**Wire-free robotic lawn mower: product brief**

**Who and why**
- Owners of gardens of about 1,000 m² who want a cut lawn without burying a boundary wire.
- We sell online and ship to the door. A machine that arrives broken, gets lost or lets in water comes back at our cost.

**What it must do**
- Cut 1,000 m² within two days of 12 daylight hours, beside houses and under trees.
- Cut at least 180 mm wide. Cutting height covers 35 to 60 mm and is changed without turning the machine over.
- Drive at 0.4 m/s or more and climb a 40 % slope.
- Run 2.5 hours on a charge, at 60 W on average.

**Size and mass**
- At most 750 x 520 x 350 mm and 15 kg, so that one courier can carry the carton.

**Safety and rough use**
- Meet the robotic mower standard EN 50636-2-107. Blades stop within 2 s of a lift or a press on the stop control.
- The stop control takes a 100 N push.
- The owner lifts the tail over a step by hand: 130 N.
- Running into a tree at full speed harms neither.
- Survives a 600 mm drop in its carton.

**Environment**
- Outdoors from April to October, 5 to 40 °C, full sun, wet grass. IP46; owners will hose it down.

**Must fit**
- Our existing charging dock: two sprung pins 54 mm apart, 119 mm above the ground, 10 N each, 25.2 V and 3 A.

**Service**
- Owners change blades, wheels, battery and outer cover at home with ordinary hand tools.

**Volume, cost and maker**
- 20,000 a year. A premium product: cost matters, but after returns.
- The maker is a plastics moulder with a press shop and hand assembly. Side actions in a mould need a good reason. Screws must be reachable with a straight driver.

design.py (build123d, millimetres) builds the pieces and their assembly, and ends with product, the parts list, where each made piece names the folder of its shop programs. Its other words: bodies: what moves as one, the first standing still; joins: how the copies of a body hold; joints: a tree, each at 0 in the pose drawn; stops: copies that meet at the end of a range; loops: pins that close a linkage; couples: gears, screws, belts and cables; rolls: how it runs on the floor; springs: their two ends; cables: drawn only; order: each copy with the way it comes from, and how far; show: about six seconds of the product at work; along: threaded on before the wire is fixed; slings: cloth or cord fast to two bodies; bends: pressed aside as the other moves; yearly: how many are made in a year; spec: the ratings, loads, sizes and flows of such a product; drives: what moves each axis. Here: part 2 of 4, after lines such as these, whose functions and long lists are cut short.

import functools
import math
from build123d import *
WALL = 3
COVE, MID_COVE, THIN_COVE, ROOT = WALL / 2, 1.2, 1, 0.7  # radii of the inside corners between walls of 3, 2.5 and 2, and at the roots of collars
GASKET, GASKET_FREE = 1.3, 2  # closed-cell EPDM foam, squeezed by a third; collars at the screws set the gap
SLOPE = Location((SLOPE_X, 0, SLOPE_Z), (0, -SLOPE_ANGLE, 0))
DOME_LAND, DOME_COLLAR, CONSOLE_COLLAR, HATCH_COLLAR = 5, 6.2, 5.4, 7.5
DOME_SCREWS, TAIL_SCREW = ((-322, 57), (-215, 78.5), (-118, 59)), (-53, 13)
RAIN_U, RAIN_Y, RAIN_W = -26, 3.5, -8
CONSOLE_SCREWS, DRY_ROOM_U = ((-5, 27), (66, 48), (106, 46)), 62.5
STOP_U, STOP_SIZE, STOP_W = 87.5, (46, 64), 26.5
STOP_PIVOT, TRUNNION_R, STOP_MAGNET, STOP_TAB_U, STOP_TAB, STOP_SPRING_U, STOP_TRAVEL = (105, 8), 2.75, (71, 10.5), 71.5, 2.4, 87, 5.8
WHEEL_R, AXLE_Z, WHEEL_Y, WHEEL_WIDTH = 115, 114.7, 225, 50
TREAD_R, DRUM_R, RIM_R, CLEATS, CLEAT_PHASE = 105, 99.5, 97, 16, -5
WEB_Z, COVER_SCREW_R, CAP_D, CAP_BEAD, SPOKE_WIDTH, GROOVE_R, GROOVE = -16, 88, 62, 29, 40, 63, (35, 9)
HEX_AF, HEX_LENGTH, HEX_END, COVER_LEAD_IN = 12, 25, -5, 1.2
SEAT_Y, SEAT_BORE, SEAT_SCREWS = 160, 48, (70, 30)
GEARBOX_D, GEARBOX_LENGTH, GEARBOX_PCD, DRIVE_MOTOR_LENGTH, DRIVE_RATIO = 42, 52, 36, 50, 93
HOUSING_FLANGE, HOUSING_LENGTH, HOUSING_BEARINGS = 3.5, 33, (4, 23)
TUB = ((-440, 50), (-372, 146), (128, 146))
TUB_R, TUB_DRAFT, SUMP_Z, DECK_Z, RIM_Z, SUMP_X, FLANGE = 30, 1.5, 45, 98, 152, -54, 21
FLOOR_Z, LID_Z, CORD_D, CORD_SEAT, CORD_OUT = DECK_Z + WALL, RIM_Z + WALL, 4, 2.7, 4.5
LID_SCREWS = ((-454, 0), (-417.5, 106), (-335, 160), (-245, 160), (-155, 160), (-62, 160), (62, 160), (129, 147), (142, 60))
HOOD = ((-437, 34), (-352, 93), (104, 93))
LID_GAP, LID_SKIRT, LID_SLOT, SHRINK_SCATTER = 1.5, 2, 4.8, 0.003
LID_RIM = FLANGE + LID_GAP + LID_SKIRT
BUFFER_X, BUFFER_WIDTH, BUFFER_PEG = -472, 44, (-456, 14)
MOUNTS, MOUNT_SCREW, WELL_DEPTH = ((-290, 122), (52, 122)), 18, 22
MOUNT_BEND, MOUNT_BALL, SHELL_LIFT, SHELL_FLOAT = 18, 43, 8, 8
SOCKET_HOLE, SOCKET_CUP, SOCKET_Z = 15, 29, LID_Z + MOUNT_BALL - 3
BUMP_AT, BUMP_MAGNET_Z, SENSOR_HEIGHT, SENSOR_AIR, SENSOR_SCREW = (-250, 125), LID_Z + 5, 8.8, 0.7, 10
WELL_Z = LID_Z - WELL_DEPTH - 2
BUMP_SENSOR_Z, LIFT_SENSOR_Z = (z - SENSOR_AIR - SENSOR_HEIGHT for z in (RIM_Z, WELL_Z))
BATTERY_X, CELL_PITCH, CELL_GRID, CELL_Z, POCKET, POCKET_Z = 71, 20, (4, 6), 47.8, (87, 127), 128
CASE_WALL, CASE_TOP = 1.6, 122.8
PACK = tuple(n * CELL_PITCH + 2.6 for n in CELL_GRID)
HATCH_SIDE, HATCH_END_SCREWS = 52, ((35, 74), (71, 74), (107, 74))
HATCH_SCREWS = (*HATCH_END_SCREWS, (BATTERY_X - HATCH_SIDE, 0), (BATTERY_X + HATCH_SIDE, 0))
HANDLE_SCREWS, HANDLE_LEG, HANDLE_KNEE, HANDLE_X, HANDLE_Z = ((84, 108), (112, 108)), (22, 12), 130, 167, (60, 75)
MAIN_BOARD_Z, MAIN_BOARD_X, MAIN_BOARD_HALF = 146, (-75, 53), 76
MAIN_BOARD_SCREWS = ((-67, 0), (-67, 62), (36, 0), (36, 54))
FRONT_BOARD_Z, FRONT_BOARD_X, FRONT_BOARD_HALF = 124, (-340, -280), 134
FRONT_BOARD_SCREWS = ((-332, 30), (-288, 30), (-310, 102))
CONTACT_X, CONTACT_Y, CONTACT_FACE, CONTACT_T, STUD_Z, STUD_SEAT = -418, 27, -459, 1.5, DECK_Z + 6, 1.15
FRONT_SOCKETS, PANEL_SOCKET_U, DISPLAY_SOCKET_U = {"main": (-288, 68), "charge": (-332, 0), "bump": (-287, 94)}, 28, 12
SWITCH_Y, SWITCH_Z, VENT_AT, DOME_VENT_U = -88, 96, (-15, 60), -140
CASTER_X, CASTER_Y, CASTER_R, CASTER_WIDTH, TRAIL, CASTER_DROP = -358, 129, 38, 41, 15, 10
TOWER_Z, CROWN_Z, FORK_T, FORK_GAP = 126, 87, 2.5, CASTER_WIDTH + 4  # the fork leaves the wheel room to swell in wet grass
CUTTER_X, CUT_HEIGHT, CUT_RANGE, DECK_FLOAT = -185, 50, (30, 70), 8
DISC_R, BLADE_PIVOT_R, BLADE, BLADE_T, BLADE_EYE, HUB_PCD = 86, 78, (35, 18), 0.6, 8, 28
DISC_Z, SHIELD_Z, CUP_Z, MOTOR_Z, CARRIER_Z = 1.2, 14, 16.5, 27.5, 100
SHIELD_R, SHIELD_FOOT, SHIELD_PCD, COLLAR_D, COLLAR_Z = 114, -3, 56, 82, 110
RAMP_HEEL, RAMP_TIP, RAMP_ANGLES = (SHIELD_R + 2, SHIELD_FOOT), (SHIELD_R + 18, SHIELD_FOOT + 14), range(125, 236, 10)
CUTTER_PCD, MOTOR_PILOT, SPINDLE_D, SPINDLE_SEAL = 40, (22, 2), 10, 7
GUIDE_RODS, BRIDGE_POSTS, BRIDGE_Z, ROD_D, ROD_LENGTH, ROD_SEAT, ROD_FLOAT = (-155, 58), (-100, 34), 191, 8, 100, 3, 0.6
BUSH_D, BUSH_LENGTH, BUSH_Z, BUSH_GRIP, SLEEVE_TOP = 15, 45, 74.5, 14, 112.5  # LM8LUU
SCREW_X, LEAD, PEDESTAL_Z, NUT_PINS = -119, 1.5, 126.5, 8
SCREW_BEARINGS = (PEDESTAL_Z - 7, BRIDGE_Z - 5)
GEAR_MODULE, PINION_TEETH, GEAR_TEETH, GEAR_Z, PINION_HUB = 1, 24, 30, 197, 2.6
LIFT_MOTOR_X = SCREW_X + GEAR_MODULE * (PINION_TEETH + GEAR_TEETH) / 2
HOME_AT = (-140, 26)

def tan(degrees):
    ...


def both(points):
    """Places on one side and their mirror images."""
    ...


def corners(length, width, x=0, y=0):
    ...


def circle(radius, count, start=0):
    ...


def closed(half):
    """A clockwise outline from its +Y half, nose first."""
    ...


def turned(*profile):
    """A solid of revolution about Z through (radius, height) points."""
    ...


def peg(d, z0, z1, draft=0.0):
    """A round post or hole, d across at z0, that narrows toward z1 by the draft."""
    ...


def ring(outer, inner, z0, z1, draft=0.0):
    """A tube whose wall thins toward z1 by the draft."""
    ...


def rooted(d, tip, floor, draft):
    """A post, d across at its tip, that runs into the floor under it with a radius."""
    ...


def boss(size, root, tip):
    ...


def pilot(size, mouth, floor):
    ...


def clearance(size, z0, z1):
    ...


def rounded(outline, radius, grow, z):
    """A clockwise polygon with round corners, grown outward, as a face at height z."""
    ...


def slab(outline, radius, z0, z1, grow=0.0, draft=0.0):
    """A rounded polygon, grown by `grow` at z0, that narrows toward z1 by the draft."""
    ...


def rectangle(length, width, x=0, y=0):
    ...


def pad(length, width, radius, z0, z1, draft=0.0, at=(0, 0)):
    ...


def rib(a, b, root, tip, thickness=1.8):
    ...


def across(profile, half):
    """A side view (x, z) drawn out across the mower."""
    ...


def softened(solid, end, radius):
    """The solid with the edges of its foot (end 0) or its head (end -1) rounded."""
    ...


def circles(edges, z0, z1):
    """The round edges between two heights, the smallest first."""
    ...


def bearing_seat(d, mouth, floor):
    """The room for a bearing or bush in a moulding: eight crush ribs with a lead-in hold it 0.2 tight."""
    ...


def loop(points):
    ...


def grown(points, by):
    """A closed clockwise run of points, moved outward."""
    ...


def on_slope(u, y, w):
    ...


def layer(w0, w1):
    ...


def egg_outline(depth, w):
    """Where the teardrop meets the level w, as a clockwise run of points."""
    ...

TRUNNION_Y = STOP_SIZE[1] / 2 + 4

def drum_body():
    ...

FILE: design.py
def make_wheel():
    with BuildPart() as p:
        add(drum_body())
        add(softened(peg(2 * DRUM_R - 6.8, WEB_Z, -WHEEL_WIDTH, -0.6), -1, COVE), mode=Mode.SUBTRACT)
        add(softened(peg(2 * DRUM_R - 6.4, WEB_Z + WALL, 0, -0.6), 0, COVE), mode=Mode.SUBTRACT)
        add([peg(20.6, WEB_Z, z, 0.6) for z in (HEX_END, HEX_END - HEX_LENGTH)])
        add(ring(39, 34, WEB_Z, WEB_Z - 20, 0.6))
        fillet([edge for edge in circles(p.edges(), WEB_Z, WEB_Z + WALL) if edge.radius < DRUM_R / 2], COVE)
        with PolarLocations(0, 8, 22.5):
            add(rib((8, 0), (DRUM_R - 2.5, 0), WEB_Z + 1, WEB_Z - 11, 2.2))
        with BuildSketch(Plane.XY.offset(HEX_END)):
            RegularPolygon(HEX_AF / 2 + 0.05, 6, major_radius=False)
        extrude(amount=-HEX_LENGTH, mode=Mode.SUBTRACT)
        with PolarLocations(COVER_SCREW_R, 4):
            add(clearance(2.9, WEB_Z - 1, 0), mode=Mode.SUBTRACT)
    return p.part


def make_tyre():
    middle = -WHEEL_WIDTH / 2
    cleat = [(TREAD_R - 1.5, 3), (WHEEL_R, 1.5), (WHEEL_R, -1.5), (TREAD_R - 1.5, -3)]
    with BuildPart() as p:
        add(turned((RIM_R, 0), (TREAD_R - 1, 0), (TREAD_R, -1), (TREAD_R + 0.3, middle), (TREAD_R, 1 - WHEEL_WIDTH), (TREAD_R - 1, -WHEEL_WIDTH), (RIM_R, -WHEEL_WIDTH)))
        with PolarLocations(0, CLEATS, CLEAT_PHASE):
            add(slab(cleat, 0, middle, -1, 0, 0.6))
        with PolarLocations(0, CLEATS, CLEAT_PHASE + 180 / CLEATS):
            add(slab(cleat, 0, middle, 1 - WHEEL_WIDTH, 0, 0.6))
        add(drum_body(), mode=Mode.SUBTRACT)
    return p.part


def cover_body(inset):
    """Four broad spokes, each with a groove, over a dish; dish and grooves deepen toward the rim."""
    rim, top, foot = RIM_R - 1.2 - inset, SPOKE_WIDTH / 2 - inset / 3, WEB_Z + WALL - inset
    start, end = GROOVE_R - GROOVE[0] / 2 - 4, GROOVE_R + GROOVE[0] / 2 + 4
    groove = slab(rectangle(*GROOVE, GROOVE_R), GROOVE[1] / 2 - 0.5, 0, -9, inset, 3) & across([(start, 1), (start, -2 - inset), (end, -6 - inset), (end, 1)], 10)
    with BuildPart() as spoke:
        with BuildSketch(Plane.YZ) as s:
            Polygon((-top, -1.5 - inset), (top, -1.5 - inset), (top + 7.5, -11 - inset), (-top - 7.5, -11 - inset), align=None)
            if inset:
                fillet(s.vertices().group_by(Axis.Y)[-1], THIN_COVE)
        extrude(amount=rim, both=True)
        add(peg(2 * rim - 2, -12.9, 0), mode=Mode.INTERSECT)
    with BuildPart() as p:
        add(turned((0, -1.4 - inset), (CAP_D / 2 + 1, -1.4 - inset), (CAP_D / 2 + 2, -2.5 - inset), (84 + inset / 3, -9.5 - inset, THIN_COVE + inset), (92 + inset / 3, -1 - inset),
                   (rim - 0.2, -1 - inset, 0.4 * inset), (rim, foot + COVER_LEAD_IN), (rim - COVER_LEAD_IN, foot), (0, foot)))
        for angle in (0, 90):
            add(spoke.part, rotation=(0, 0, angle))
            if not inset:
                fillet(p.edges(Select.NEW).filter_by(lambda edge: edge.geom_type == GeomType.HYPERBOLA and edge.length > SPOKE_WIDTH), THIN_COVE)
        with PolarLocations(0, 4):
            add(groove, mode=Mode.SUBTRACT)
    return p.part


def make_wheel_cover():
    with BuildPart() as room:
        add(cover_body(2))
        with PolarLocations(COVER_SCREW_R, 4):
            add(boss(2.9, 0, WEB_Z), mode=Mode.SUBTRACT)
    with BuildPart() as p:
        add(cover_body(0))
        add(room.part, mode=Mode.SUBTRACT)
        add(peg(2 * CAP_BEAD - 14, -6, 1), mode=Mode.SUBTRACT)
        with PolarLocations(0, 4, 45):  # the cap's hooks, each over a window
            add(pad(1.6, 9, 0, -6, 0, 0, (CAP_BEAD + 0.6, 0)), mode=Mode.SUBTRACT)
            add(across([(CAP_BEAD - 1.4, -2), (CAP_BEAD - 0.2, -2), (CAP_BEAD - 0.2, -0.45), (CAP_BEAD + 0.45, -0.45), (CAP_BEAD + 0.45, -0.2), (CAP_BEAD - 0.6, 1.4), (CAP_BEAD - 1.4, 1.4)], 2))
        with PolarLocations(COVER_SCREW_R, 4):
            add(pilot(2.9, WEB_Z, -3.5), mode=Mode.SUBTRACT)
    return p.part


def make_hub_cap():
    r = CAP_D / 2
    return turned((0, 5.2), (r - 4, 5.2), (r - 0.1, 2.4), (r, -1.4), (CAP_BEAD + 0.4, -1.4), (CAP_BEAD, -0.9), (CAP_BEAD, -0.5), (CAP_BEAD + 0.5, -0.5), (CAP_BEAD + 0.48, 1.2),
                  (r - 4.5, 3.4), (0, 3.4))


# ======== Chassis: a sealed tub and lid
def axle(side, y=WHEEL_Y):
    """Z points outward along the rear axle, Y up."""
    return Location(Plane((0, side * y, AXLE_Z), x_dir=(-side, 0, 0), z_dir=(0, side, 0)))


def tub_body(inset):
    """The tub's outside or, with an inset, its room: a flat deck over the cutter and a sump for drives and battery."""
    foot = SUMP_Z + inset
    with BuildPart() as p:
        add(slab(closed(TUB), TUB_R, foot, RIM_Z + 1 if inset else RIM_Z - WALL, WALL - inset - (RIM_Z - foot) * tan(TUB_DRAFT), -TUB_DRAFT))
        add(across([(-480, DECK_Z + inset), (SUMP_X + inset, DECK_Z + inset, COVE + inset), (SUMP_X + inset + 3, 10), (-480, 10)], 200), mode=Mode.SUBTRACT)
        fillet(p.edges().group_by(Axis.Z)[0] + p.edges().sort_by_distance((TUB[0][0], 0, DECK_Z))[:1], 5 - inset)
    return p.part


def rim_band(outer, inner, z0, z1):
    return slab(closed(TUB), TUB_R, z0, z1, outer) - slab(closed(TUB), TUB_R, z0, z1, inner)


def seat_bosses():
    with BuildPart() as p:
        for x, y in corners(*SEAT_SCREWS):
            add(Pos(x, y) * boss(4.2, -13.5, 0))
            add(rib((x * 0.7, y * 0.7), (x, y), -13.5, -1, 2.2))
    return p.part


def beside(place):
    """The two screws of a sensor."""
    return [(place[0] + s * SENSOR_SCREW, place[1]) for s in (-1, 1)]


def hollow_post(top, floor):
    """A post for a 2.9 screw on the tub's floor, and the core that hollows it from below."""
    return rooted(7, top, floor, 2), [peg(3.4, top - 13, floor - WALL, -2), pilot(2.9, top, top - 10.5)]


def rod_socket(place, z0, z1):
    """One guide rod floats in sockets that are oblong across the mower, so the cutter's bushes need not match the tub's span."""
    return pad(ROD_D + 0.1, ROD_D + 0.1 + 2 * ROD_FLOAT, ROD_D / 2, z0, z1) if place == RODS[0] else peg(ROD_D + 0.1, z0, z1)


RODS = both([GUIDE_RODS, BRIDGE_POSTS])
SWITCH_X = TUB[-1][0] + WALL - (RIM_Z - SWITCH_Z) * tan(TUB_DRAFT)
SWITCH_HOLE = (19.2, SWITCH_Z - 6.45, SWITCH_Z + 6.55)  # the 19 x 13 panel cut-out of rocker switches
SWITCH = Plane((SWITCH_X, SWITCH_Y, SWITCH_Z), x_dir=(0, 1, 0), z_dir=(1, 0, -tan(TUB_DRAFT)))


def make_tub():
    with BuildPart() as p:
        add(tub_body(0))
        add(slab(closed(TUB), TUB_R, RIM_Z - 2 * WALL, RIM_Z, FLANGE))
        fillet(p.edges(Select.NEW), COVE)
        add([axle(side, SEAT_Y) * peg(56, 0, -13.5, -0.6) for side in (-1, 1)])
        fillet(p.edges(Select.NEW), MID_COVE)
        add([axle(side, SEAT_Y) * seat_bosses() for side in (-1, 1)])
        add(tub_body(WALL), mode=Mode.SUBTRACT)
        add([rim_band(CORD_OUT + 2.7, CORD_OUT - 2.7, RIM_Z - CORD_SEAT, RIM_Z), rim_band(FLANGE - 1.8, CORD_OUT + 4.4, RIM_Z - WALL, RIM_Z)], mode=Mode.SUBTRACT)
        with Locations(both(LID_SCREWS)):
            add([boss(4.2, RIM_Z - 4, RIM_Z - 16), peg(8.6, RIM_Z - 4, RIM_Z)])
            add(pilot(4.2, RIM_Z, RIM_Z - 13.5), mode=Mode.SUBTRACT)
        for side in (-1, 1):
            add(axle(side, SEAT_Y) * turned((0, 0), (26.7, 0), (26.7, -1.5), (SEAT_BORE / 2, -1.5), (SEAT_BORE / 2 - 0.2, -18), (0, -18)), mode=Mode.SUBTRACT)
            add([axle(side, SEAT_Y) * Pos(q) * pilot(4.2, 0, -11.5) for q in corners(*SEAT_SCREWS)], mode=Mode.SUBTRACT)

        # Battery pocket, open from below
        add(softened(slab(rectangle(*POCKET, BATTERY_X), 4, POCKET_Z + WALL, SUMP_Z + 1, WALL, -0.8), -1, COVE + WALL))
        fillet(p.edges(Select.NEW), COVE)
        add(softened(slab(rectangle(*POCKET, BATTERY_X), 4, POCKET_Z, SUMP_Z - 1, 0, -0.8), -1, COVE), mode=Mode.SUBTRACT)
        add([rib((BATTERY_X - 45, y), (BATTERY_X + 45, y), POCKET_Z + 1, CASE_TOP, 2.2) for y in (-2 * CELL_PITCH, 2 * CELL_PITCH)])
        add(Pos(BATTERY_X + 22, 0) * pad(14, 24, 5, POCKET_Z - 1, POCKET_Z + 4), mode=Mode.SUBTRACT)
        with Locations(both(HATCH_END_SCREWS) + both(HANDLE_SCREWS)):
            add(boss(4.2, SUMP_Z + 1, SUMP_Z + 15))
        with Locations([(BATTERY_X + s * (HATCH_SIDE - 1.25), 0) for s in (-1, 1)]):  # the bosses of the long sides join the pocket's wall
            add(pad(10.5, 8.5, 1, SUMP_Z + 15, SUMP_Z + WALL, -0.7))
        add(Pos(BATTERY_X + HATCH_SIDE, 0) * peg(HATCH_COLLAR + 0.5, SUMP_Z, SUMP_Z + WALL, -3))
        with Locations(both(HATCH_SCREWS) + both(HANDLE_SCREWS)):
            add(pilot(4.2, SUMP_Z, SUMP_Z + 12.5), mode=Mode.SUBTRACT)
        add(pad(10, SWITCH_HOLE[0], 0, *SWITCH_HOLE[1:], 0, (SWITCH_X, SWITCH_Y)), mode=Mode.SUBTRACT)
        add(Pos(VENT_AT) * peg(5, SUMP_Z, SUMP_Z + WALL), mode=Mode.SUBTRACT)

        # Ribs of the deck
        add([rib(Vector(CUTTER_X, 0) + Vector(a), Vector(CUTTER_X, 0) + Vector(b), FLOOR_Z - 1, FLOOR_Z + 7, 2.2)
             for a, b in zip(circle(54, 8, 90), circle(145.5, 8, 90)) if a[0] < 1])
        add([rib((x, -145.4), (x, 145.4), FLOOR_Z - 1, FLOOR_Z + 7, 2.2) for x in (-82, CASTER_X)])
        add([rib((SUMP_X + 5, y), (BATTERY_X - 45, y), SUMP_Z + 2, SUMP_Z + 14, 2.2) for y in (-35, 35)])

        # Cutter collar, seats of the rods, pedestal of the lead screw
        with Locations((CUTTER_X, 0)):
            add(turned((0, FLOOR_Z - 1), (COLLAR_D / 2 + 2, FLOOR_Z - 1), (COLLAR_D / 2 + 2, FLOOR_Z), (COLLAR_D / 2, FLOOR_Z, ROOT), (COLLAR_D / 2 - 0.1, COLLAR_Z), (0, COLLAR_Z)))
            add(peg(COLLAR_D - 5.6, COLLAR_Z, DECK_Z, -0.6), mode=Mode.SUBTRACT)
        add([Pos(at) * (peg(12.6, FLOOR_Z, FLOOR_Z + ROD_SEAT) - rod_socket(at, FLOOR_Z, FLOOR_Z + ROD_SEAT)) for at in RODS])
        with Locations(RODS[1:]):
            add(peg(4.5, DECK_Z, FLOOR_Z), mode=Mode.SUBTRACT)
        with Locations((SCREW_X, 0)):
            add(rooted(21.5, PEDESTAL_Z, FLOOR_Z, 1))
            add([softened(peg(16, SCREW_BEARINGS[0] - 3.5, DECK_Z, -1), -1, COVE), bearing_seat(16, PEDESTAL_Z, SCREW_BEARINGS[0]), peg(12, SCREW_BEARINGS[0] - 1, PEDESTAL_Z)], mode=Mode.SUBTRACT)

        # Caster towers: two 608 bearings each
        with Locations(both([(CASTER_X, CASTER_Y)])):
            add(rooted(27, TOWER_Z, FLOOR_Z, 0.6))
            add([bearing_seat(22, DECK_Z, DECK_Z + 7), peg(19.4, DECK_Z, TOWER_Z, -0.6), bearing_seat(22, TOWER_Z, TOWER_Z - 7)], mode=Mode.SUBTRACT)

        # Posts of the boards and sensors; charging studs
        for places, top, floor in ((MAIN_BOARD_SCREWS[:2], MAIN_BOARD_Z, FLOOR_Z), (beside(BUMP_AT), BUMP_SENSOR_Z, FLOOR_Z), (beside(MOUNTS[1]), LIFT_SENSOR_Z, SUMP_Z + WALL)):
            post, core = hollow_post(top, floor)
            with Locations(both(places)):
                add(post)
                add(core, mode=Mode.SUBTRACT)
        with Locations(both(MAIN_BOARD_SCREWS[2:])):
            add(boss(2.9, POCKET_Z + 1, MAIN_BOARD_Z))
            add(pilot(2.9, MAIN_BOARD_Z, POCKET_Z + WALL), mode=Mode.SUBTRACT)
        with Locations(both(FRONT_BOARD_SCREWS)):
            add(boss(2.9, FLOOR_Z - 1, FRONT_BOARD_Z))
            add(pilot(2.9, FRONT_BOARD_Z, FLOOR_Z), mode=Mode.SUBTRACT)
        with Locations(both([(CONTACT_X, CONTACT_Y)])):
            add([pad(22, 2, 0, DECK_Z + 1, DECK_Z - 2, 0, (-3, y)) for y in (-12.3, 12.3)])
            add(peg(10, STUD_Z - 0.3, FLOOR_Z - 1, -1))
            add([peg(5, DECK_Z, STUD_Z), peg(8.8, DECK_Z, DECK_Z + STUD_SEAT)], mode=Mode.SUBTRACT)
    return p.part


def make_seal_cord():
    path = rounded(closed(TUB), TUB_R, CORD_OUT, RIM_Z - CORD_SEAT + CORD_D / 2).outer_wire()
    with BuildPart() as p:
        with BuildSketch(Plane(path @ 0, z_dir=path % 0)):
            Circle(CORD_D / 2)
        sweep(path=path)
    return p.part


def hood_body(inset):
    with BuildPart() as p:
        add(slab(closed(HOOD), 26, RIM_Z + 1 - inset, 270, -inset, 2))
        add(SLOPE * layer(-inset, 150), mode=Mode.SUBTRACT)
        fillet(p.edges(Select.NEW), COVE if inset else WALL)
    return p.part


def make_lid():
    with BuildPart() as p:
        add(slab(closed(TUB), TUB_R, RIM_Z - 5, LID_Z, LID_RIM, 1))
        add(softened(slab(closed(TUB), TUB_R, RIM_Z - 5, RIM_Z, FLANGE + LID_GAP, 1), -1, LID_SKIRT / 2), mode=Mode.SUBTRACT)
        add(hood_body(0))
        fillet(p.edges(Select.NEW), COVE)
        x, y = MOUNTS[1]
        reach = y - SOCKET_CUP / 2 - SHELL_FLOAT + 0.25  # ribs that end the tail's sway on the shell's socket cups
        add([rib((x + k * SHELL_FLOAT, s * 88), (x + k * SHELL_FLOAT, s * reach), LID_Z - 1, SOCKET_Z + 5, 2.2) for k in (-1, 0, 1) for s in (-1, 1)])
        add(hood_body(WALL), mode=Mode.SUBTRACT)
        with BuildSketch(Plane.XY.offset(RIM_Z)):  # slots that point to the middle take up the two mouldings' shrinkage
            for at in both(LID_SCREWS):
                way = Vector(at) - Vector((TUB[0][0] + TUB[-1][0]) / 2, 0)
                with Locations(at):
                    SlotOverall(LID_SLOT + 2 * SHRINK_SCATTER * way.length, LID_SLOT, math.degrees(math.atan2(way.Y, way.X)))
        extrude(amount=WALL, mode=Mode.SUBTRACT)
        with Locations(both([BUFFER_PEG])):
            add(ring(5.2, 2, LID_Z, LID_Z + 4, 0.6))
        with Locations(both(MOUNTS)):  # closed wells: the lift sensors read the plungers through their floors
            add(turned((0, RIM_Z + 1), (16, RIM_Z + 1), (16, RIM_Z), (13.7, RIM_Z, COVE), (13.5, WELL_Z), (0, WELL_Z)))
            add([Pos(x, 0) * boss(2.9, RIM_Z + 1, LID_Z - 11) for x in (-MOUNT_SCREW, MOUNT_SCREW)])
            add(rib((-MOUNT_SCREW, 0), (MOUNT_SCREW, 0), RIM_Z + 1, LID_Z - 10))
            add([peg(22.4, LID_Z, LID_Z - WELL_DEPTH, 0.6)] + [Pos(x, 0) * pilot(2.9, LID_Z, LID_Z - 9) for x in (-MOUNT_SCREW, MOUNT_SCREW)], mode=Mode.SUBTRACT)
        hatch = Face(loop([on_slope(q.X, q.Y, -8) for q in grown(egg_outline(0, GASKET), -5.5)]))
        ears = [Pos(on_slope(u + 12, 2 * y, 0)) * pad(40, 2 * abs(y) + 14, 6, -20, 20) for u, y in both([TAIL_SCREW])]
        add(Solid.extrude(hatch, (0, 0, 12)) - ears, mode=Mode.SUBTRACT)
        for places, d in (([*DOME_SCREWS, TAIL_SCREW], 4.4), (CONSOLE_SCREWS, 3.8), ([(RAIN_U, RAIN_Y)], 4)):
            with Locations([on_slope(u, y, -WALL / 2) for u, y in both(places)]):
                add(peg(d, -3, 3), mode=Mode.SUBTRACT)
        with Locations(on_slope(PANEL_SOCKET_U, 0, 0)):
            add(pad(22, 40, 5, -7, 3), mode=Mode.SUBTRACT)
        with Locations([on_slope(STOP_PIVOT[0], y, STOP_PIVOT[1]) for y in (-TRUNNION_Y, TRUNNION_Y)]):
            add(pad(3.2, 5, 0, -TRUNNION_R - 0.15, -9.5, -1))
        with Locations(on_slope(STOP_SPRING_U, 0, 0)):
            add(ring(7.4, 4.4, -1.5, 3.5, 1))
        arm, turn = STOP_PIVOT[0] - STOP_TAB_U + STOP_TAB / 2, math.radians(STOP_TRAVEL)  # pins end the stop button's stroke 4 above the floor of its well
        with Locations([on_slope(STOP_PIVOT[0] - arm * math.cos(turn), y, STOP_PIVOT[1] - arm * math.sin(turn)) for y in (1.5 - TRUNNION_Y, TRUNNION_Y - 1.5)]):
            add(peg(3.6, 0, -6, -1))
    return p.part


def make_nose_buffer():
    """The shell's nose meets it after 5 mm; it takes a bump at full speed in the 3 mm left to the lid's rim, short of the cleats at 11."""
    rim, top = TUB[0][0] - LID_RIM, LID_Z + 4
    with BuildPart() as p:
        add(pad(24, BUFFER_WIDTH, 2, RIM_Z - 5, top, 1, (BUFFER_X + 12, 0)))
        add(pad(40, 60, 0, RIM_Z - 6, LID_Z, 1, (rim + 20, 0)), mode=Mode.SUBTRACT)
        add([Pos(LID_SCREWS[0]) * peg(10, LID_Z, top, 1)] + [Pos(at) * peg(4.8, LID_Z, top) for at in both([BUFFER_PEG])], mode=Mode.SUBTRACT)
    return p.part


def make_hatch():
    top = SUMP_Z - GASKET
    with BuildPart() as p:
        add(pad(2 * HATCH_SIDE + 10, POCKET[1] + 39, 8, top - 2.5, top, 0, (BATTERY_X, 0)))
        add(slab(rectangle(*POCKET, BATTERY_X), 4, top, top + 2, 0.6, 1))
        add(slab(rectangle(*POCKET, BATTERY_X), 4, top, top + 4, -1.4, -1), mode=Mode.SUBTRACT)
        add([rib((BATTERY_X + s * x, -66), (BATTERY_X + s * x, 66), top - 2, top - 10.5) for x in (12, 36, 46) for s in (-1, 1)])
        with Locations(both(HATCH_SCREWS)):
            add(peg(HATCH_COLLAR, top, SUMP_Z))
            add(clearance(4.2, top - 3, SUMP_Z), mode=Mode.SUBTRACT)
    return p.part


def make_hatch_gasket():
    with BuildPart() as p:
        add(pad(POCKET[0] + 13, POCKET[1] + 39, 8, 0, GASKET_FREE, 0, (BATTERY_X, 0)))
        add(slab(rectangle(*POCKET, BATTERY_X), 4, 0, GASKET_FREE, 1.5), mode=Mode.SUBTRACT)
        with Locations(both(HATCH_SCREWS)):
            add(peg(HATCH_COLLAR + 0.3, 0, GASKET_FREE), mode=Mode.SUBTRACT)
    return p.part


def under_handle():
    foot = SUMP_Z - HANDLE_LEG[1]
    return across([(40, 0), (40, foot), (HANDLE_KNEE, foot), (HANDLE_X - 4, HANDLE_Z[0]), (200, HANDLE_Z[0]), (200, 0)], 150)


def handle_body(inset):
    """Two legs under the sump rise behind it to a bar, clear of the ground on a ramp."""
    front, y, half = HANDLE_SCREWS[0][0] - 10 + inset, HANDLE_SCREWS[0][1], HANDLE_LEG[0] / 2 - inset
    foot, top, knee = SUMP_Z - HANDLE_LEG[1], HANDLE_Z[1] - inset, HANDLE_KNEE + inset * tan(28)
    with BuildPart() as p:
        add(slab([(front, y + half), (HANDLE_X - inset, y + half), (HANDLE_X - inset, -y - half), (front, -y - half)], 7 - inset, foot, top, 0, 1))
        add(pad(120, 2 * (y - half), 12 + inset, foot, top, -1, (HANDLE_X - 75 + inset, 0)), mode=Mode.SUBTRACT)
        add(across([(60, SUMP_Z - inset), (knee, SUMP_Z - inset, COVE + inset), (knee + 24, top + 6), (60, top + 6)], 130), mode=Mode.SUBTRACT)
        backs = p.faces().filter_by(lambda face: face.normal_at().Z > 0.3)
        fillet([edge for edge in backs.edges() if edge in p.faces().filter_by(lambda face: abs(face.normal_at().Z) < 0.1).edges()], COVE + WALL - inset)
    return p.part


def make_handle():
    with BuildPart() as p:
        add(handle_body(0))
        add(handle_body(WALL), mode=Mode.SUBTRACT)
        add([rib((HANDLE_X - 13.5, y), (HANDLE_X - 1.5, y), HANDLE_Z[1] - 2, HANDLE_Z[0] + 1) for y in range(-75, 76, 30)])
        add(under_handle(), mode=Mode.SUBTRACT)
        with Locations(both(HANDLE_SCREWS)):
            add(clearance(4.2, SUMP_Z - 4, SUMP_Z), mode=Mode.SUBTRACT)
    return p.part


CONTACT_WIDTH, CONTACT_TAIL, CONTACT_RISE, CONTACT_BEND, CONTACT_HOLE = 22, 9, 34, 4.5, 4.3


def make_contact():
    face = CONTACT_FACE - CONTACT_X
    with BuildPart() as p:
        with BuildSketch(Plane.XZ) as s:
            Polygon((CONTACT_TAIL, 0), (CONTACT_TAIL, CONTACT_T), (face + CONTACT_T, CONTACT_T), (face + CONTACT_T, CONTACT_RISE), (face, CONTACT_RISE), (face, 0), align=None)
            fillet(s.vertices().sort_by_distance((face, 0))[0], CONTACT_BEND + CONTACT_T)
            fillet(s.vertices().sort_by_distance((face + CONTACT_T, CONTACT_T))[0], CONTACT_BEND)
        extrude(amount=CONTACT_WIDTH / 2, both=True)
        add(peg(CONTACT_HOLE, 0, CONTACT_T), mode=Mode.SUBTRACT)
    return p.part


def bare_board(xs, half, screws):
    with BuildPart() as p:
        add(pad(xs[1] - xs[0], 2 * half, 3, 0, 1.6, 0, (sum(xs) / 2, 0)))
        with Locations(both(screws)):
            add(peg(3.2, 0, 1.6), mode=Mode.SUBTRACT)
    return p.part


def make_main_board():
    return bare_board(MAIN_BOARD_X, MAIN_BOARD_HALF, MAIN_BOARD_SCREWS)


def make_front_board():
    return bare_board(FRONT_BOARD_X, FRONT_BOARD_HALF, FRONT_BOARD_SCREWS)


# ======== Battery: 6 groups of 4 cells, 21.6 V 10 Ah
CELL_X, CELL_Y = ([(k - (n - 1) / 2) * CELL_PITCH for k in range(n)] for n in CELL_GRID)
CELL_D, CELL_LENGTH, LINK_T, HOLDER_HEIGHT, PAD_T, PAD_SQUEEZED = 18.4, 65, 0.3, 10, 3, 2.2
LINK_Z = (CELL_Z - LINK_T, CELL_Z + CELL_LENGTH)
BMS, BMS_Z, BMS_SOCKET = (56, 70), LINK_Z[1] + LINK_T + PAD_SQUEEZED, (22, 0)


def make_cell_holder():
    with BuildPart() as p:
        add(pad(*PACK, 11, 0, HOLDER_HEIGHT, 0.6))
        with GridLocations(CELL_PITCH, CELL_PITCH, *CELL_GRID):
            add(turned((0, 0), (CELL_D / 2 + 0.15, 0), (CELL_D / 2 - 0.04, HOLDER_HEIGHT - 3), (CELL_D / 2 - 0.04, HOLDER_HEIGHT), (0, HOLDER_HEIGHT)), mode=Mode.SUBTRACT)
        with GridLocations(CELL_PITCH, CELL_PITCH, CELL_GRID[0] - 1, CELL_GRID[1] - 1):
            add(peg(7, 0, HOLDER_HEIGHT, 0.6), mode=Mode.SUBTRACT)
        with Locations([(x, s * (CELL_Y[-1] + 8.3)) for x in (-CELL_PITCH, 0, CELL_PITCH) for s in (-1, 1)]):
            add(peg(3.5, 0, HOLDER_HEIGHT, 1), mode=Mode.SUBTRACT)
        with Locations([(s * (CELL_X[-1] + 8.3), k * CELL_PITCH) for k in range(-2, 3) for s in (-1, 1)]):
            add(peg(3.5, 0, HOLDER_HEIGHT, 1), mode=Mode.SUBTRACT)
    return p.part


def link_strip(columns):
    with BuildPart() as p:
        add(pad(3 * CELL_PITCH + 10, (columns - 1) * CELL_PITCH + 10, 1.5, 0, LINK_T))
        with GridLocations(CELL_PITCH, 0, CELL_GRID[0] - 1, 1):
            add(peg(10 if columns > 1 else 3, 0, LINK_T), mode=Mode.SUBTRACT)
    return p.part


def make_cell_link():
    return link_strip(2)


def make_end_link():
    return link_strip(1)


def make_battery_pad():
    return pad(*BMS, 4, 0, PAD_T)

def make_protection_board():
    with BuildPart() as p:
        add(pad(*BMS, 2, 0, 1.6))
        add([pad(26, 44, 1, 1.6, 4.6, 0, (-10, 0)), pad(8, 16, 0, 1.6, 8, 0, BMS_SOCKET)])
    return p.part


def make_battery_case():
    """It closes the pack but for the protected socket; two ribs press the protection board onto its pad."""
    roof = CASE_TOP - CASE_WALL
    with BuildPart() as p:
        add(softened(slab(rectangle(*PACK), 11, CASE_TOP, LINK_Z[0], 0.2 + CASE_WALL, -0.6), -1, THIN_COVE + CASE_WALL))
        add(softened(slab(rectangle(*PACK), 11, roof, LINK_Z[0], 0.2, -0.6), -1, THIN_COVE), mode=Mode.SUBTRACT)
        add([rib((-24, y), (14, y), roof + 0.5, BMS_Z + 1.6, 1.2) for y in (-29, 29)])
        add(pad(8.6, 16.6, 0, roof, CASE_TOP, 0, BMS_SOCKET), mode=Mode.SUBTRACT)
    return p.part


def make_battery_cover():
    mouth = 0.2 + (CASE_TOP - CASE_WALL - LINK_Z[0]) * tan(0.6)
    with BuildPart() as p:
        add([slab(rectangle(*PACK), 11, -CASE_WALL, 0, mouth + CASE_WALL), slab(rectangle(*PACK), 11, 0, 1.5, mouth - 0.1)])
        add(slab(rectangle(*PACK), 11, 0, 1.5, mouth - 1.2), mode=Mode.SUBTRACT)
    return p.part


# ======== Drive units (from the seat's face outward)
def make_drive_housing():
    inner, outer = HOUSING_BEARINGS
    with BuildPart() as p:
        add(pad(SEAT_SCREWS[0] + 14, 59, 9, 0, HOUSING_FLANGE, 1))
        add(ring(SEAT_BORE - 0.4, GEARBOX_D + 0.3, 0, -6, 1.5))
        add(peg(30.2, 1, HOUSING_LENGTH, 0.6))
        with PolarLocations(0, 4):
            add(rib((13, 0), (28, 0), 1, 16, 2.4))
        add(turned((0, inner + 5), (10.6, inner + 5), (10.9, outer), (10.9, outer + 5), (12.36, outer + 5), (12.49, HOUSING_LENGTH - 0.6), (12.8, HOUSING_LENGTH), (0, HOUSING_LENGTH)), mode=Mode.SUBTRACT)
        add([bearing_seat(24, 0, inner + 5), bearing_seat(24, outer + 5, outer)], mode=Mode.SUBTRACT)
        with Locations(corners(*SEAT_SCREWS)):
            add(clearance(4.2, 0, HOUSING_FLANGE), mode=Mode.SUBTRACT)
        with PolarLocations(GEARBOX_PCD / 2, 4, 45):
            add(peg(3.4, 0, HOUSING_FLANGE), mode=Mode.SUBTRACT)
    return p.part


SHAFT_END, SHAFT_THREAD = WHEEL_Y + HEX_END - SEAT_Y, 18
MOTOR_END = -GEARBOX_LENGTH - DRIVE_MOTOR_LENGTH


def make_gearbox_ring():
    r = GEARBOX_D / 2
    with BuildPart() as p:
        add(turned((7.6, -9), (7.6, 3), (10.6, 3), (10.6, HOUSING_BEARINGS[0]), (11.8, HOUSING_BEARINGS[0]), (11.8, 0), (r - 0.5, 0), (r, -0.5),
                   (r, -GEARBOX_LENGTH), (17, -GEARBOX_LENGTH), (17, -9)))
        with PolarLocations(GEARBOX_PCD / 2, 4, 45):
            add(peg(3, 0, -8), mode=Mode.SUBTRACT)
    return p.part


def make_gearbox_carrier():
    """The planet stages and the output shaft, which ends in the wheel's 12 mm hexagon. The wheel's washer is bolted onto its end."""
    with BuildPart() as p:
        add(turned((0, SHAFT_END - HEX_LENGTH), (7, SHAFT_END - HEX_LENGTH), (7.5, SHAFT_END - HEX_LENGTH - 0.5), (7.5, -9.1), (16.5, -9.1),
                   (16.5, 2 - GEARBOX_LENGTH), (4.3, 2 - GEARBOX_LENGTH), (4.3, 12 - GEARBOX_LENGTH), (0, 12 - GEARBOX_LENGTH)))
        with BuildSketch(Plane.XY.offset(SHAFT_END)):
            RegularPolygon(HEX_AF / 2, 6, major_radius=False)
        extrude(amount=-HEX_LENGTH)
        add([peg(6, SHAFT_END, SHAFT_END - SHAFT_THREAD), turned((5.5, SHAFT_END), (7.5, SHAFT_END - 2), (7.5, SHAFT_END))], mode=Mode.SUBTRACT)
    return p.part


def make_drive_stator():
    r, face = GEARBOX_D / 2, -GEARBOX_LENGTH
    return turned((4.05, face), (r, face), (r, MOTOR_END + 1), (r - 1, MOTOR_END), (0, MOTOR_END), (0, MOTOR_END + 5), (4.05, MOTOR_END + 5),
                  (4.05, MOTOR_END + 10), (10.5, MOTOR_END + 10), (10.5, face - 6), (4.05, face - 6))


def make_drive_rotor():
    face = -GEARBOX_LENGTH
    return turned((0, face + 11), (4, face + 11), (4, face - 6.1), (10, face - 6.1), (10, MOTOR_END + 10.1), (4, MOTOR_END + 10.1), (4, MOTOR_END + 6), (0, MOTOR_END + 6))


# ======== Casters (about the swivel's axis, trailing toward +X)
FORK_HALF, FORK_EYE, CLIP_GROOVE, STEM_TOP = 14, 9, (7, 0.95), TOWER_Z + CASTER_DROP + 5
FORK_OUT, FORK_TOE, FORK_HOLES = FORK_GAP / 2 + FORK_T, 6, (6.2, 8.2)
FORK_KNEE = CROWN_Z - FORK_T - 2
FORK_LEG = [(-FORK_HALF, FORK_KNEE), (FORK_HALF, FORK_KNEE), (TRAIL + FORK_EYE + 3, CASTER_R - FORK_EYE), (TRAIL - FORK_EYE + 1, CASTER_R - FORK_EYE)]


def make_fork():
    with BuildPart() as p:
        with BuildSketch(Plane.YZ) as s:
            with Locations((0, 20)):
                Rectangle(2 * FORK_OUT, CROWN_Z + FORK_T - 20, align=(Align.CENTER, Align.MIN))
                fillet(s.vertices().group_by(Axis.Y)[-1], 2 * FORK_T)
            with Locations((0, CROWN_Z / 2)):
                RectangleRounded(FORK_GAP, CROWN_Z, FORK_T, mode=Mode.SUBTRACT)
        extrude(amount=50, both=True)
        with BuildSketch(Plane.XZ) as s:
            Polygon((-FORK_HALF, 95), (FORK_HALF, 95), *FORK_LEG[1:], FORK_LEG[0], align=None)
            fillet(s.vertices().group_by(Axis.Y)[0] + s.vertices().group_by(Axis.X)[0].sort_by(Axis.Y)[:1], FORK_TOE)
            with Locations((TRAIL, CASTER_R)):
                Circle(FORK_HOLES[1] / 2, mode=Mode.SUBTRACT)
        extrude(amount=30, both=True, mode=Mode.INTERSECT)
        add(peg(FORK_HOLES[0], CROWN_Z, CROWN_Z + FORK_T), mode=Mode.SUBTRACT)
    return p.part


STEM_D, STEM_COLLAR, STEM_BLANK, STEM_FOOT, STEM_THREAD = 7.95, 11.8, 5.35, CROWN_Z - 8, CROWN_Z + 1


def make_stem():
    seat, r, groove = CROWN_Z + FORK_T, STEM_D / 2, TOWER_Z + CASTER_DROP
    return turned((0, STEM_FOOT), (3, STEM_FOOT), (3, STEM_THREAD), (STEM_BLANK / 2, STEM_THREAD), (STEM_BLANK / 2, seat), (STEM_COLLAR / 2 - 0.4, seat), (STEM_COLLAR / 2, seat + 0.4),
                  (STEM_COLLAR / 2, DECK_Z - 0.4), (STEM_COLLAR / 2 - 0.4, DECK_Z), (r, DECK_Z), (r, groove), (CLIP_GROOVE[0] / 2, groove), (CLIP_GROOVE[0] / 2, groove + CLIP_GROOVE[1]), (r, groove + CLIP_GROOVE[1]), (r, STEM_TOP - 0.5), (r - 0.5, STEM_TOP), (0, STEM_TOP))


SPACER_TUBE, SPACER_LENGTH = (12, 9), TOWER_Z - DECK_Z - 14


def make_bearing_spacer():
    return ring(*SPACER_TUBE, 0, SPACER_LENGTH)


def make_caster_cap():
    return turned((0, 24), (13, 24), (14.6, 22.5), (15, -8), (13.3, -8), (13.3, 0), (12, 0), (11.75, 22.3), (0, 22.3))


def make_caster_wheel():
    half = CASTER_WIDTH / 2
    with BuildPart() as p:
        with BuildSketch(Plane.XZ):
            with BuildLine():
                side = [(CASTER_R - 0.8, half), (CASTER_R - 3.2, half), (CASTER_R - 3.5, 1.5), (7.3, 1.5), (7, half + 1.2), (4.7, half + 1.2), (4.32, half + 0.6), (4.1, 0)]
                Polyline(*closed(side))
                ThreePointArc((CASTER_R - 0.8, -half), (CASTER_R, 0), side[0])
            make_face()
        revolve(axis=Axis.Z)
        with PolarLocations(0, 6):
            add([rib((6, 0), (CASTER_R - 2.5, 0), s, s * (half - 3)) for s in (-1, 1)])
    return p.part


AXLE_GRIP, AXLE_END, AXLE_HEAD = 2 * FORK_OUT + 0.2, -2 * FORK_OUT - 4, (13, 2.6)


def make_caster_axle():
    r, end, groove = 4, AXLE_END, CLIP_GROOVE[0] / 2
    return turned((0, AXLE_HEAD[1]), (AXLE_HEAD[0] / 2 - 0.6, AXLE_HEAD[1]), (AXLE_HEAD[0] / 2, AXLE_HEAD[1] - 0.6), (AXLE_HEAD[0] / 2, 0), (r, 0), (r, -AXLE_GRIP),
                  (groove, -AXLE_GRIP), (groove, -AXLE_GRIP - CLIP_GROOVE[1]), (r, -AXLE_GRIP - CLIP_GROOVE[1]), (r, end + 0.6), (r - 0.6, end), (0, end))


# ======== Shell mounts (from the lid's face up)
BEND_SPRING, SPIGOT_R, SPIGOT, PLUNGER_FLOOR, GATE_FLAT, BOOT_R = (8, 28), 4.5, 5, 1.2, 10, 8
LIFT_COIL, BEND_COIL, STOP_COIL = (16.4, 1, WELL_DEPTH - 2), (13.1, 2, BEND_SPRING[1] - BEND_SPRING[0]), (10.4, 0.8, STOP_W - 2.2)  # outer, wire, fitted length


def coil(outer, wire, fitted):
    return ring(outer, outer - 2 * wire, 0, fitted)


def make_lift_spring():
    return coil(*LIFT_COIL)


def make_bending_spring():
    return coil(*BEND_COIL)


def make_stop_spring():
    return coil(*STOP_COIL)


def make_plunger():
    """A flat on its flange keeps the gate's vestige 1 mm off the well's wall, and lets the air pass. PBT keeps its size in a wet well."""
    foot, tip = -WELL_DEPTH, BEND_SPRING[0] + SPIGOT
    with BuildPart() as p:
        add(turned((0, foot), (10.85, foot), (10.85, foot + 2), (6.6, foot + 2), (6.5, -SHELL_LIFT), (5.55, -SHELL_LIFT), (5.4, BEND_SPRING[0]), (SPIGOT_R, BEND_SPRING[0]),
                   (SPIGOT_R - 0.05, tip - 0.3), (4.2, tip), (3.35, tip), (3.03, foot + PLUNGER_FLOOR), (0, foot + PLUNGER_FLOOR)))
        split(bisect_by=Plane.YZ.offset(GATE_FLAT), keep=Keep.BOTTOM)
    return p.part


def make_mount_cap():
    with BuildPart() as p:
        with BuildSketch():
            SlotOverall(2 * MOUNT_SCREW + 9, 9)
            Circle(14)
        extrude(amount=2.5)
        add([peg(17, 2, 7, 0.6), ring(22, 18.4, 0, -2.5, 1)])
        add(peg(11.3, 0, 7), mode=Mode.SUBTRACT)
        with Locations((-MOUNT_SCREW, 0), (MOUNT_SCREW, 0)):
            add(clearance(2.9, 0, 3), mode=Mode.SUBTRACT)
    return p.part


def make_ball_post():
    collar, tip = BEND_SPRING[1], BEND_SPRING[1] - SPIGOT
    with BuildPart() as p:
        add(turned((0, tip), (4, tip), (SPIGOT_R - 0.05, tip + 0.5), (SPIGOT_R, collar), (8.5, collar + 0.1), (8.5, collar + 2.6), (4, collar + 3), (3.2, collar + 4), (3.2, MOUNT_BALL), (0, MOUNT_BALL)))
        with Locations((0, 0, MOUNT_BALL)):
            Sphere(5)
        add(peg(4.4, tip, MOUNT_BALL + 2, 0.8), mode=Mode.SUBTRACT)
    return p.part


def make_mount_socket():
    """A rubber grommet that grips the floor of its cup in the shell and snaps over the ball, which is its origin.
    Its throat lies within that floor, which backs it: the ball pulls out at about 120 N, twice its share of a snatched mower."""
    top, hole = SOCKET_Z - LID_Z - MOUNT_BALL, SOCKET_HOLE / 2
    under = top - WALL
    with BuildPart() as p:
        add(turned((0, 7.2), (4, 6.6), (6.6, 3.4), (hole, top + 2.6), (hole + 2, top + 2), (hole + 2, top), (hole, top), (hole, under), (hole + 2, under), (hole + 2, under - 1.2),
                   (hole, under - 2), (0, under - 2)))
        Sphere(5.02, mode=Mode.SUBTRACT)
        add(turned((0, 0), (4, 0), (4, top - 0.6), (6.3, under - 2), (0, under - 2)), mode=Mode.SUBTRACT)
    return p.part


def folded(r, crest, z0, z1, cuffs, folds, wall):
    """A bellows of even wall: two cuffs of inner radius r with folds between them."""
    start, step = z0 + cuffs[0], (z1 - z0 - sum(cuffs)) / folds
    slope = (step - wall) / 2 / (crest - wall - r)
    land = wall * (math.hypot(1, slope) - slope)
    inner, outer = [], []
    for foot in (start + k * step for k in range(folds)):
        inner += [(r, foot + land), (crest - wall, foot + step / 2), (r, foot + step - land)]
        outer += [(r + wall, foot), (crest, foot + step / 2 - land), (crest, foot + step / 2 + land)]
    return turned((r, z0), *inner, (r, z1), (r + wall, z1), (r + wall, z1 - cuffs[1]), *outer[::-1], (r + wall, z0))


def make_mount_boot():
    return folded(BOOT_R, 12.6, 2.5, BEND_SPRING[1] + 2.5, (5, 3.5), 3, 1.3)


# ======== Cutter (about its axis, from the blades' plane up) and lift
ROD_AT = (GUIDE_RODS[0] - CUTTER_X, GUIDE_RODS[1])
LUG_X, HUB_TOP, SPINDLE_END = SCREW_X - CUTTER_X, 11, DISC_Z + 0.7
CUP_FLOOR, SEAL_Z = MOTOR_Z - WALL, MOTOR_Z - MOTOR_PILOT[1] - SPINDLE_SEAL - 0.1
HOME_MAGNET = (HOME_AT[0] - CUTTER_X, HOME_AT[1])


def bush_seat():
    """Eight crush ribs hold the bush's foot 0.2 tight, and rise with draft to lead it in and steady its head."""
    with BuildPart() as p:
        add(peg(BUSH_D + 0.2, BUSH_Z, SLEEVE_TOP, -0.6))
        with PolarLocations(BUSH_D / 2 + 0.9, 8):
            add([pad(2, 1.5, 0, BUSH_Z, BUSH_Z + BUSH_GRIP), pad(2, 1.5, 0, BUSH_Z + BUSH_GRIP, SLEEVE_TOP, 0.55)], mode=Mode.SUBTRACT)
    return p.part


def make_motor_cup():
    """One bore holds the spindle's seal and the motor's pilot. The motor's screws seal on the floor; the shield has blind bosses of its own."""
    top, seat = CARRIER_Z + WALL, bush_seat()
    with BuildPart() as p:
        add(peg(66, CUP_Z, top, -0.8))
        add(softened(peg(61.4, CUP_Z, CUP_FLOOR, 1), -1, COVE), mode=Mode.SUBTRACT)
        add(peg(MOTOR_PILOT[0] + 5.4, CUP_FLOOR, SEAL_Z - 1.2, 1))
        fillet(circles(p.edges(), CUP_FLOOR, CUP_FLOOR)[0], COVE)
        with PolarLocations(SHIELD_PCD / 2, 4):
            add(boss(3.5, CUP_FLOOR, CUP_Z))
            add(pilot(3.5, CUP_Z, CUP_FLOOR), mode=Mode.SUBTRACT)
        add(peg(COLLAR_D + 5, CARRIER_Z, top))
        add(slab(closed([(-8, 36), (23, 76), (46, 66), (LUG_X + 11, 15)]), 9, CARRIER_Z, top))
        add(ring(COLLAR_D, COLLAR_D - 5, CARRIER_Z, CARRIER_Z - 9, 0.6))
        add(peg(69, CARRIER_Z, top + 5, 0.6))
        with Locations(both([ROD_AT])):
            add([peg(BUSH_D + 6, CARRIER_Z, z, 0.6) for z in (BUSH_Z - 1.2, SLEEVE_TOP)])
        *walls, collar = circles(p.edges(), CARRIER_Z, top).filter_by(lambda edge: edge.is_closed)
        fillet(walls, COVE)
        fillet(collar, ROOT)
        for s in (-1, 1):
            add(rib((15, s * 29), (ROD_AT[0], s * ROD_AT[1]), top - 1, top + 5, 2.4))
            add(rib((29, s * 16), (LUG_X + 6, s * 16), top - 1, top + 5, 2.4))
        with Locations(both([ROD_AT])):
            add([seat, peg(13.4, BUSH_Z - 2, BUSH_Z)], mode=Mode.SUBTRACT)
        add(softened(peg(61, MOTOR_Z, top + 6, -0.8), 0, COVE), mode=Mode.SUBTRACT)
        bore, step = MOTOR_PILOT[0] / 2, SEAL_Z + SPINDLE_SEAL
        add(turned((0, SEAL_Z - 2), (6, SEAL_Z - 2), (6, SEAL_Z), (bore - 0.05, SEAL_Z), (bore - 0.05, step - 0.3), (bore + 0.05, step), (bore + 0.05, MOTOR_Z - 0.5), (bore + 0.5, MOTOR_Z),
                   (0, MOTOR_Z)), mode=Mode.SUBTRACT)
        with PolarLocations(CUTTER_PCD / 2, 4, 45):
            add(peg(4.5, CUP_FLOOR, MOTOR_Z), mode=Mode.SUBTRACT)
        with Locations((LUG_X, 0)):
            add([peg(10.8, CARRIER_Z, top), pad(4.4, 2 * NUT_PINS + 4.4, 2, CARRIER_Z, top)], mode=Mode.SUBTRACT)
        with Locations(HOME_MAGNET):
            add(ring(9, 6.1, top, top + 3))
    return p.part


def make_shield():
    """A toothed skirt; ramps on the front teeth ride up a hump and lift the cutter."""
    r, foot = SHIELD_R, SHIELD_FOOT
    side = [(r - 1.2, foot), RAMP_HEEL, RAMP_TIP, (RAMP_TIP[0] - 0.3, RAMP_TIP[1] + 2), (r - 6.5, CUP_Z - 0.3), (r - 6.5, SHIELD_Z + 1), (r - 2, SHIELD_Z - 3.5)]
    ramp = across(side, 2) & rib((r - 8, 0), (RAMP_TIP[0] + 2, 0), foot, CUP_Z, 2.4)
    with BuildPart() as p:
        add(turned((11, SHIELD_Z), (r - 7, SHIELD_Z, COVE), (r - 3.4, SHIELD_Z - 4, COVE), (r - 2.4, foot), (r, foot), (r - 0.9, SHIELD_Z - 3), (r - 6, CUP_Z), (11, CUP_Z)))
        add(ring(71, 66.6, CUP_Z, CUP_Z + 2.5))
        with PolarLocations(0, 12, 15):
            add(rib((34.5, 0), (r - 9, 0), CUP_Z - 1, CUP_Z + 2.5, 2))
        with PolarLocations(r - 2, 35, 10, 350):  # the rearmost gap is left shut for the gate
            add(pad(10, 11, 0, foot, 4, 8), mode=Mode.SUBTRACT)
        add([Rot(0, 0, angle) * ramp for angle in RAMP_ANGLES])
        with PolarLocations(SHIELD_PCD / 2, 4):
            add(clearance(3.5, SHIELD_Z, CUP_Z), mode=Mode.SUBTRACT)
    return p.part


def flatted(d, flat, z0, z1):
    """A round with one flat, `flat` across it."""
    return peg(d, z0, z1) - pad(d, 2 * d, 0, z0, z1, 0, (flat, 0))


def make_blade_stator():
    top, nose, bore = MOTOR_Z + 52, MOTOR_Z - MOTOR_PILOT[1], SPINDLE_D / 2 + 0.05
    with BuildPart() as p:
        add(turned((bore, nose), (MOTOR_PILOT[0] / 2, nose), (MOTOR_PILOT[0] / 2, MOTOR_Z), (28, MOTOR_Z), (28.5, MOTOR_Z + 0.5), (28.5, top - 2), (26.5, top), (0, top), (0, top - 4),
                   (bore, top - 4), (bore, top - 10), (14.5, top - 10), (14.5, MOTOR_Z + 10), (bore, MOTOR_Z + 10)))
        with PolarLocations(CUTTER_PCD / 2, 4, 45):
            add(peg(4, MOTOR_Z, MOTOR_Z + 8), mode=Mode.SUBTRACT)
    return p.part


def make_blade_rotor():
    """The spindle steps down to 8 mm with a flat: the hub is clamped against that shoulder, whose chamfer leads into the seal."""
    r = SPINDLE_D / 2
    with BuildPart() as p:
        add([flatted(8, 7, SPINDLE_END, HUB_TOP), peg(28, MOTOR_Z + 10.1, MOTOR_Z + 41.9)])
        add(turned((0, HUB_TOP), (r - 0.2, HUB_TOP), (r, HUB_TOP + 0.6), (r, MOTOR_Z + 47), (0, MOTOR_Z + 47)))
        add(peg(4, DISC_Z, DISC_Z + 12), mode=Mode.SUBTRACT)
    return p.part


HUB_FACE, HUB_BOSS, HUB_BORE, HUB_WASHER = DISC_Z + 2.5, HUB_TOP - 0.5, (8.05, 7.05), 2


def hub_casting():
    with BuildPart() as p:
        add([peg(38, HUB_FACE, HUB_FACE + 3.5, 2), peg(15.8, HUB_FACE, DISC_Z, 3), peg(15, HUB_FACE, HUB_TOP, 3)])
        with PolarLocations(HUB_PCD / 2, 3):
            add(peg(8.6, HUB_FACE, HUB_BOSS, 3))
        add(peg(5.8, DISC_Z, HUB_TOP, 3), mode=Mode.SUBTRACT)
    return p.part


def make_hub():
    with BuildPart() as p:
        add(hub_casting())
        with PolarLocations(HUB_PCD / 2, 3):
            add(peg(4, HUB_FACE, HUB_BOSS), mode=Mode.SUBTRACT)
        add(flatted(*HUB_BORE, DISC_Z, HUB_TOP), mode=Mode.SUBTRACT)
    return p.part


def make_disc():
    with BuildPart() as p:
        add(turned((8, DISC_Z), (DISC_R, DISC_Z), (DISC_R - 0.2, DISC_Z + 7), (DISC_R - 2, DISC_Z + 7), (DISC_R - 2.2, HUB_FACE), (8, HUB_FACE)))
        add(ring(50, 46, HUB_FACE, HUB_FACE + 4, 1))
        with PolarLocations(0, 6):
            add(rib((24, 0), (DISC_R - 1, 0), DISC_Z + 1, HUB_FACE + 3.5))
        with PolarLocations(BLADE_PIVOT_R, 3):
            add(peg(10, DISC_Z + 1, DISC_Z + 9, 1))
            add(peg(5, DISC_Z, DISC_Z + 7), mode=Mode.SUBTRACT)
        with PolarLocations(HUB_PCD / 2, 3):
            add(peg(4.5, DISC_Z, HUB_FACE), mode=Mode.SUBTRACT)
    return p.part


BLADE_BEVEL, BLADE_LAND, BLADE_HOLE = 20, 0.05, 5.8


def make_blade():
    half, run = BLADE[1] / 2, (BLADE_T - BLADE_LAND) / tan(BLADE_BEVEL)
    with BuildPart() as p:
        with BuildSketch(Plane.YZ.offset(-BLADE_EYE)):
            Polygon((-half, 0), (half, 0), (half, BLADE_LAND), (half - run, BLADE_T), (run - half, BLADE_T), (-half, BLADE_LAND), align=None)
        extrude(amount=BLADE[0])
        add(peg(BLADE_HOLE, 0, BLADE_T), mode=Mode.SUBTRACT)
    return p.part


def make_bellows():
    return folded(COLLAR_D / 2 - 0.1, 53, FLOOR_Z + ROOT, CUT_HEIGHT + CARRIER_Z - ROOT, (9.5 - ROOT, 9.5 - ROOT), 3, 0.8)


ROD_TOP, ROD_THREAD, ROD_DRILLED = FLOOR_Z + ROD_LENGTH, 9, 13


def make_rod():
    with BuildPart() as p:
        Cylinder(ROD_D / 2, ROD_LENGTH, align=(Align.CENTER, Align.CENTER, Align.MIN))
        chamfer(p.edges().filter_by(GeomType.CIRCLE), 0.5)
        for end, way in ((0, 1), (ROD_LENGTH, -1)):
            add(turned((0, end), (2, end), (2, end + way * ROD_THREAD), (1.65, end + way * ROD_THREAD), (1.65, end + way * (ROD_DRILLED - 1)), (0, end + way * ROD_DRILLED)), mode=Mode.SUBTRACT)
    return p.part


BRIDGE = closed([(-170, 73), (-142, 73), (-84, 44), (-77, 10)])
LIFT_MOTOR_SCREWS, HOME_SCREW = 8.5, (HOME_AT[0] - SENSOR_SCREW, HOME_AT[1])


def make_bridge():
    top = BRIDGE_Z + WALL
    with BuildPart() as p:
        add(slab(BRIDGE, 7, BRIDGE_Z, top + 2.5, 0, 1))
        add(slab(BRIDGE, 7, top, top + 3, -2), mode=Mode.SUBTRACT)
        for at in RODS:  # towers, into which the cutter's bushes rise
            with Locations(at):
                add([peg(BUSH_D + 8, top - 1, ROD_TOP - 0.5, 1), peg(14, ROD_TOP - 1, ROD_TOP + 2.5, 1)])
                fillet(p.edges(Select.NEW), MID_COVE)
                add([softened(peg(BUSH_D + 3, BRIDGE_Z, ROD_TOP - ROD_SEAT, 1), -1, MID_COVE), rod_socket(at, BRIDGE_Z, ROD_TOP + 0.2 * (at == RODS[0]))], mode=Mode.SUBTRACT)
        with Locations(RODS[1:]):
            add(peg(4.5, ROD_TOP, ROD_TOP + 3), mode=Mode.SUBTRACT)
        with Locations((SCREW_X, 0)):
            add(peg(21.5, BRIDGE_Z, BRIDGE_Z - 7, 1))
            fillet(circles(p.edges(), BRIDGE_Z, BRIDGE_Z)[-1], MID_COVE)
            add([bearing_seat(16, BRIDGE_Z - 7, BRIDGE_Z), peg(12, BRIDGE_Z, top)], mode=Mode.SUBTRACT)
        with Locations((LIFT_MOTOR_X, 0)):
            add([peg(7.2, BRIDGE_Z, top)] + [Pos(0, y) * peg(3.4, BRIDGE_Z, top) for y in (-LIFT_MOTOR_SCREWS, LIFT_MOTOR_SCREWS)], mode=Mode.SUBTRACT)
        with Locations(HOME_SCREW):
            add(boss(2.9, top - 1, top + 6))
            add(pilot(2.9, BRIDGE_Z, top + 6), mode=Mode.SUBTRACT)
    return p.part


def spur_gear(teeth, bore, hub):
    """An involute gear with a hub and a flatted bore; a tooth points along +X."""
    pitch = GEAR_MODULE * teeth / 2
    base = pitch * math.cos(math.radians(20))

    def flank(r, side):
        angles = (math.acos(min(base / q, 1)) for q in (pitch, r))
        turn = (math.pi * GEAR_MODULE / 2 - 0.1) / (2 * pitch) + sum(s * (math.tan(a) - a) for s, a in zip((1, -1), angles))
        return r * math.cos(turn), side * r * math.sin(turn)

    radii = [pitch - 1.4 * GEAR_MODULE, *(base + (pitch + GEAR_MODULE - base) * k / 4 for k in range(5))]
    with BuildPart() as p:
        with BuildSketch():
            Circle(pitch - 1.25 * GEAR_MODULE)
            with PolarLocations(0, teeth):
                Polygon(*(flank(r, -1) for r in radii), *(flank(r, 1) for r in radii[::-1]), align=None)
        extrude(amount=6)
        add(ring(2 * pitch - 7, 9.6, 6, 2.5, 1), mode=Mode.SUBTRACT)
        add(peg(8.6, 0, -hub, 1))
        add(flatted(bore - 0.06, bore - 0.53, -hub, 6), mode=Mode.SUBTRACT)
    return p.part


def make_pinion():
    return spur_gear(PINION_TEETH, 4, PINION_HUB)


def make_gear():
    return spur_gear(GEAR_TEETH, 5, GEAR_Z - BRIDGE_Z)


def make_lead_screw():
    with BuildPart() as p:
        add([peg(5, SCREW_BEARINGS[0], BRIDGE_Z), peg(8, SCREW_BEARINGS[0] + 5, SCREW_BEARINGS[1]), flatted(5, 4.5, BRIDGE_Z, GEAR_Z + 8.5)])
    return p.part


def make_lead_nut():
    with BuildPart() as p:
        add([peg(22, -3.5, 0), peg(10.2, -5, 10)])
        add([peg(8.1, -5, 10)] + [Pos(at) * peg(3, -3.5, 0) for at in circle(NUT_PINS, 4)], mode=Mode.SUBTRACT)
    return p.part


def make_lift_motor():
    with BuildPart() as p:
        add([peg(25, 0, -22), peg(24.4, -22, -53), peg(22, -53, -60), peg(7, 0, 2.5)])
        add([peg(4.05, -8, 3)] + [Pos(0, y) * peg(3, 0, -6) for y in (-LIFT_MOTOR_SCREWS, LIFT_MOTOR_SCREWS)], mode=Mode.SUBTRACT)
    return p.part


def make_lift_shaft():
    with BuildPart() as p:
        add([peg(4, -8, GEAR_Z - PINION_HUB - BRIDGE_Z), flatted(4, 3.5, GEAR_Z - PINION_HUB - BRIDGE_Z, 14.5)])
    return p.part


def make_home_switch():
    with BuildPart() as p:
        add([pad(11, 8, 1, 0, -5), pad(16, 8, 1, 0, -1.5, 0, (-6, 0))])
        add(Pos(-SENSOR_SCREW, 0) * clearance(2.9, -2, 0), mode=Mode.SUBTRACT)
    return p.part


def make_hall_sensor():
    with BuildPart() as p:
        add([pad(11, 8, 1, 0, SENSOR_HEIGHT), pad(2 * SENSOR_SCREW + 8, 8, 1, 0, 1.5)])
        with Locations(beside((0, 0))):
            add(clearance(2.9, 0, 2), mode=Mode.SUBTRACT)
    return p.part


# ======== Standard parts
def tapping(d, length):
    head, high = 0.95 * d, 0.83 * d
    return turned((0, high), (0.62 * d, high), (head, 0.58 * high), (head, 0), (d / 2, 0), (d / 2, 0.8 * d - length), (0.1 * d, -length), (0, -length))


def screw(d, length, head, high, crown):
    return turned((0, high), (crown / 2, high), (head / 2, high - (head - crown) * 0.3), (head / 2, 0), (d / 2, 0), (d / 2, 0.4 - length), (d / 2 - 0.4, -length), (0, -length))
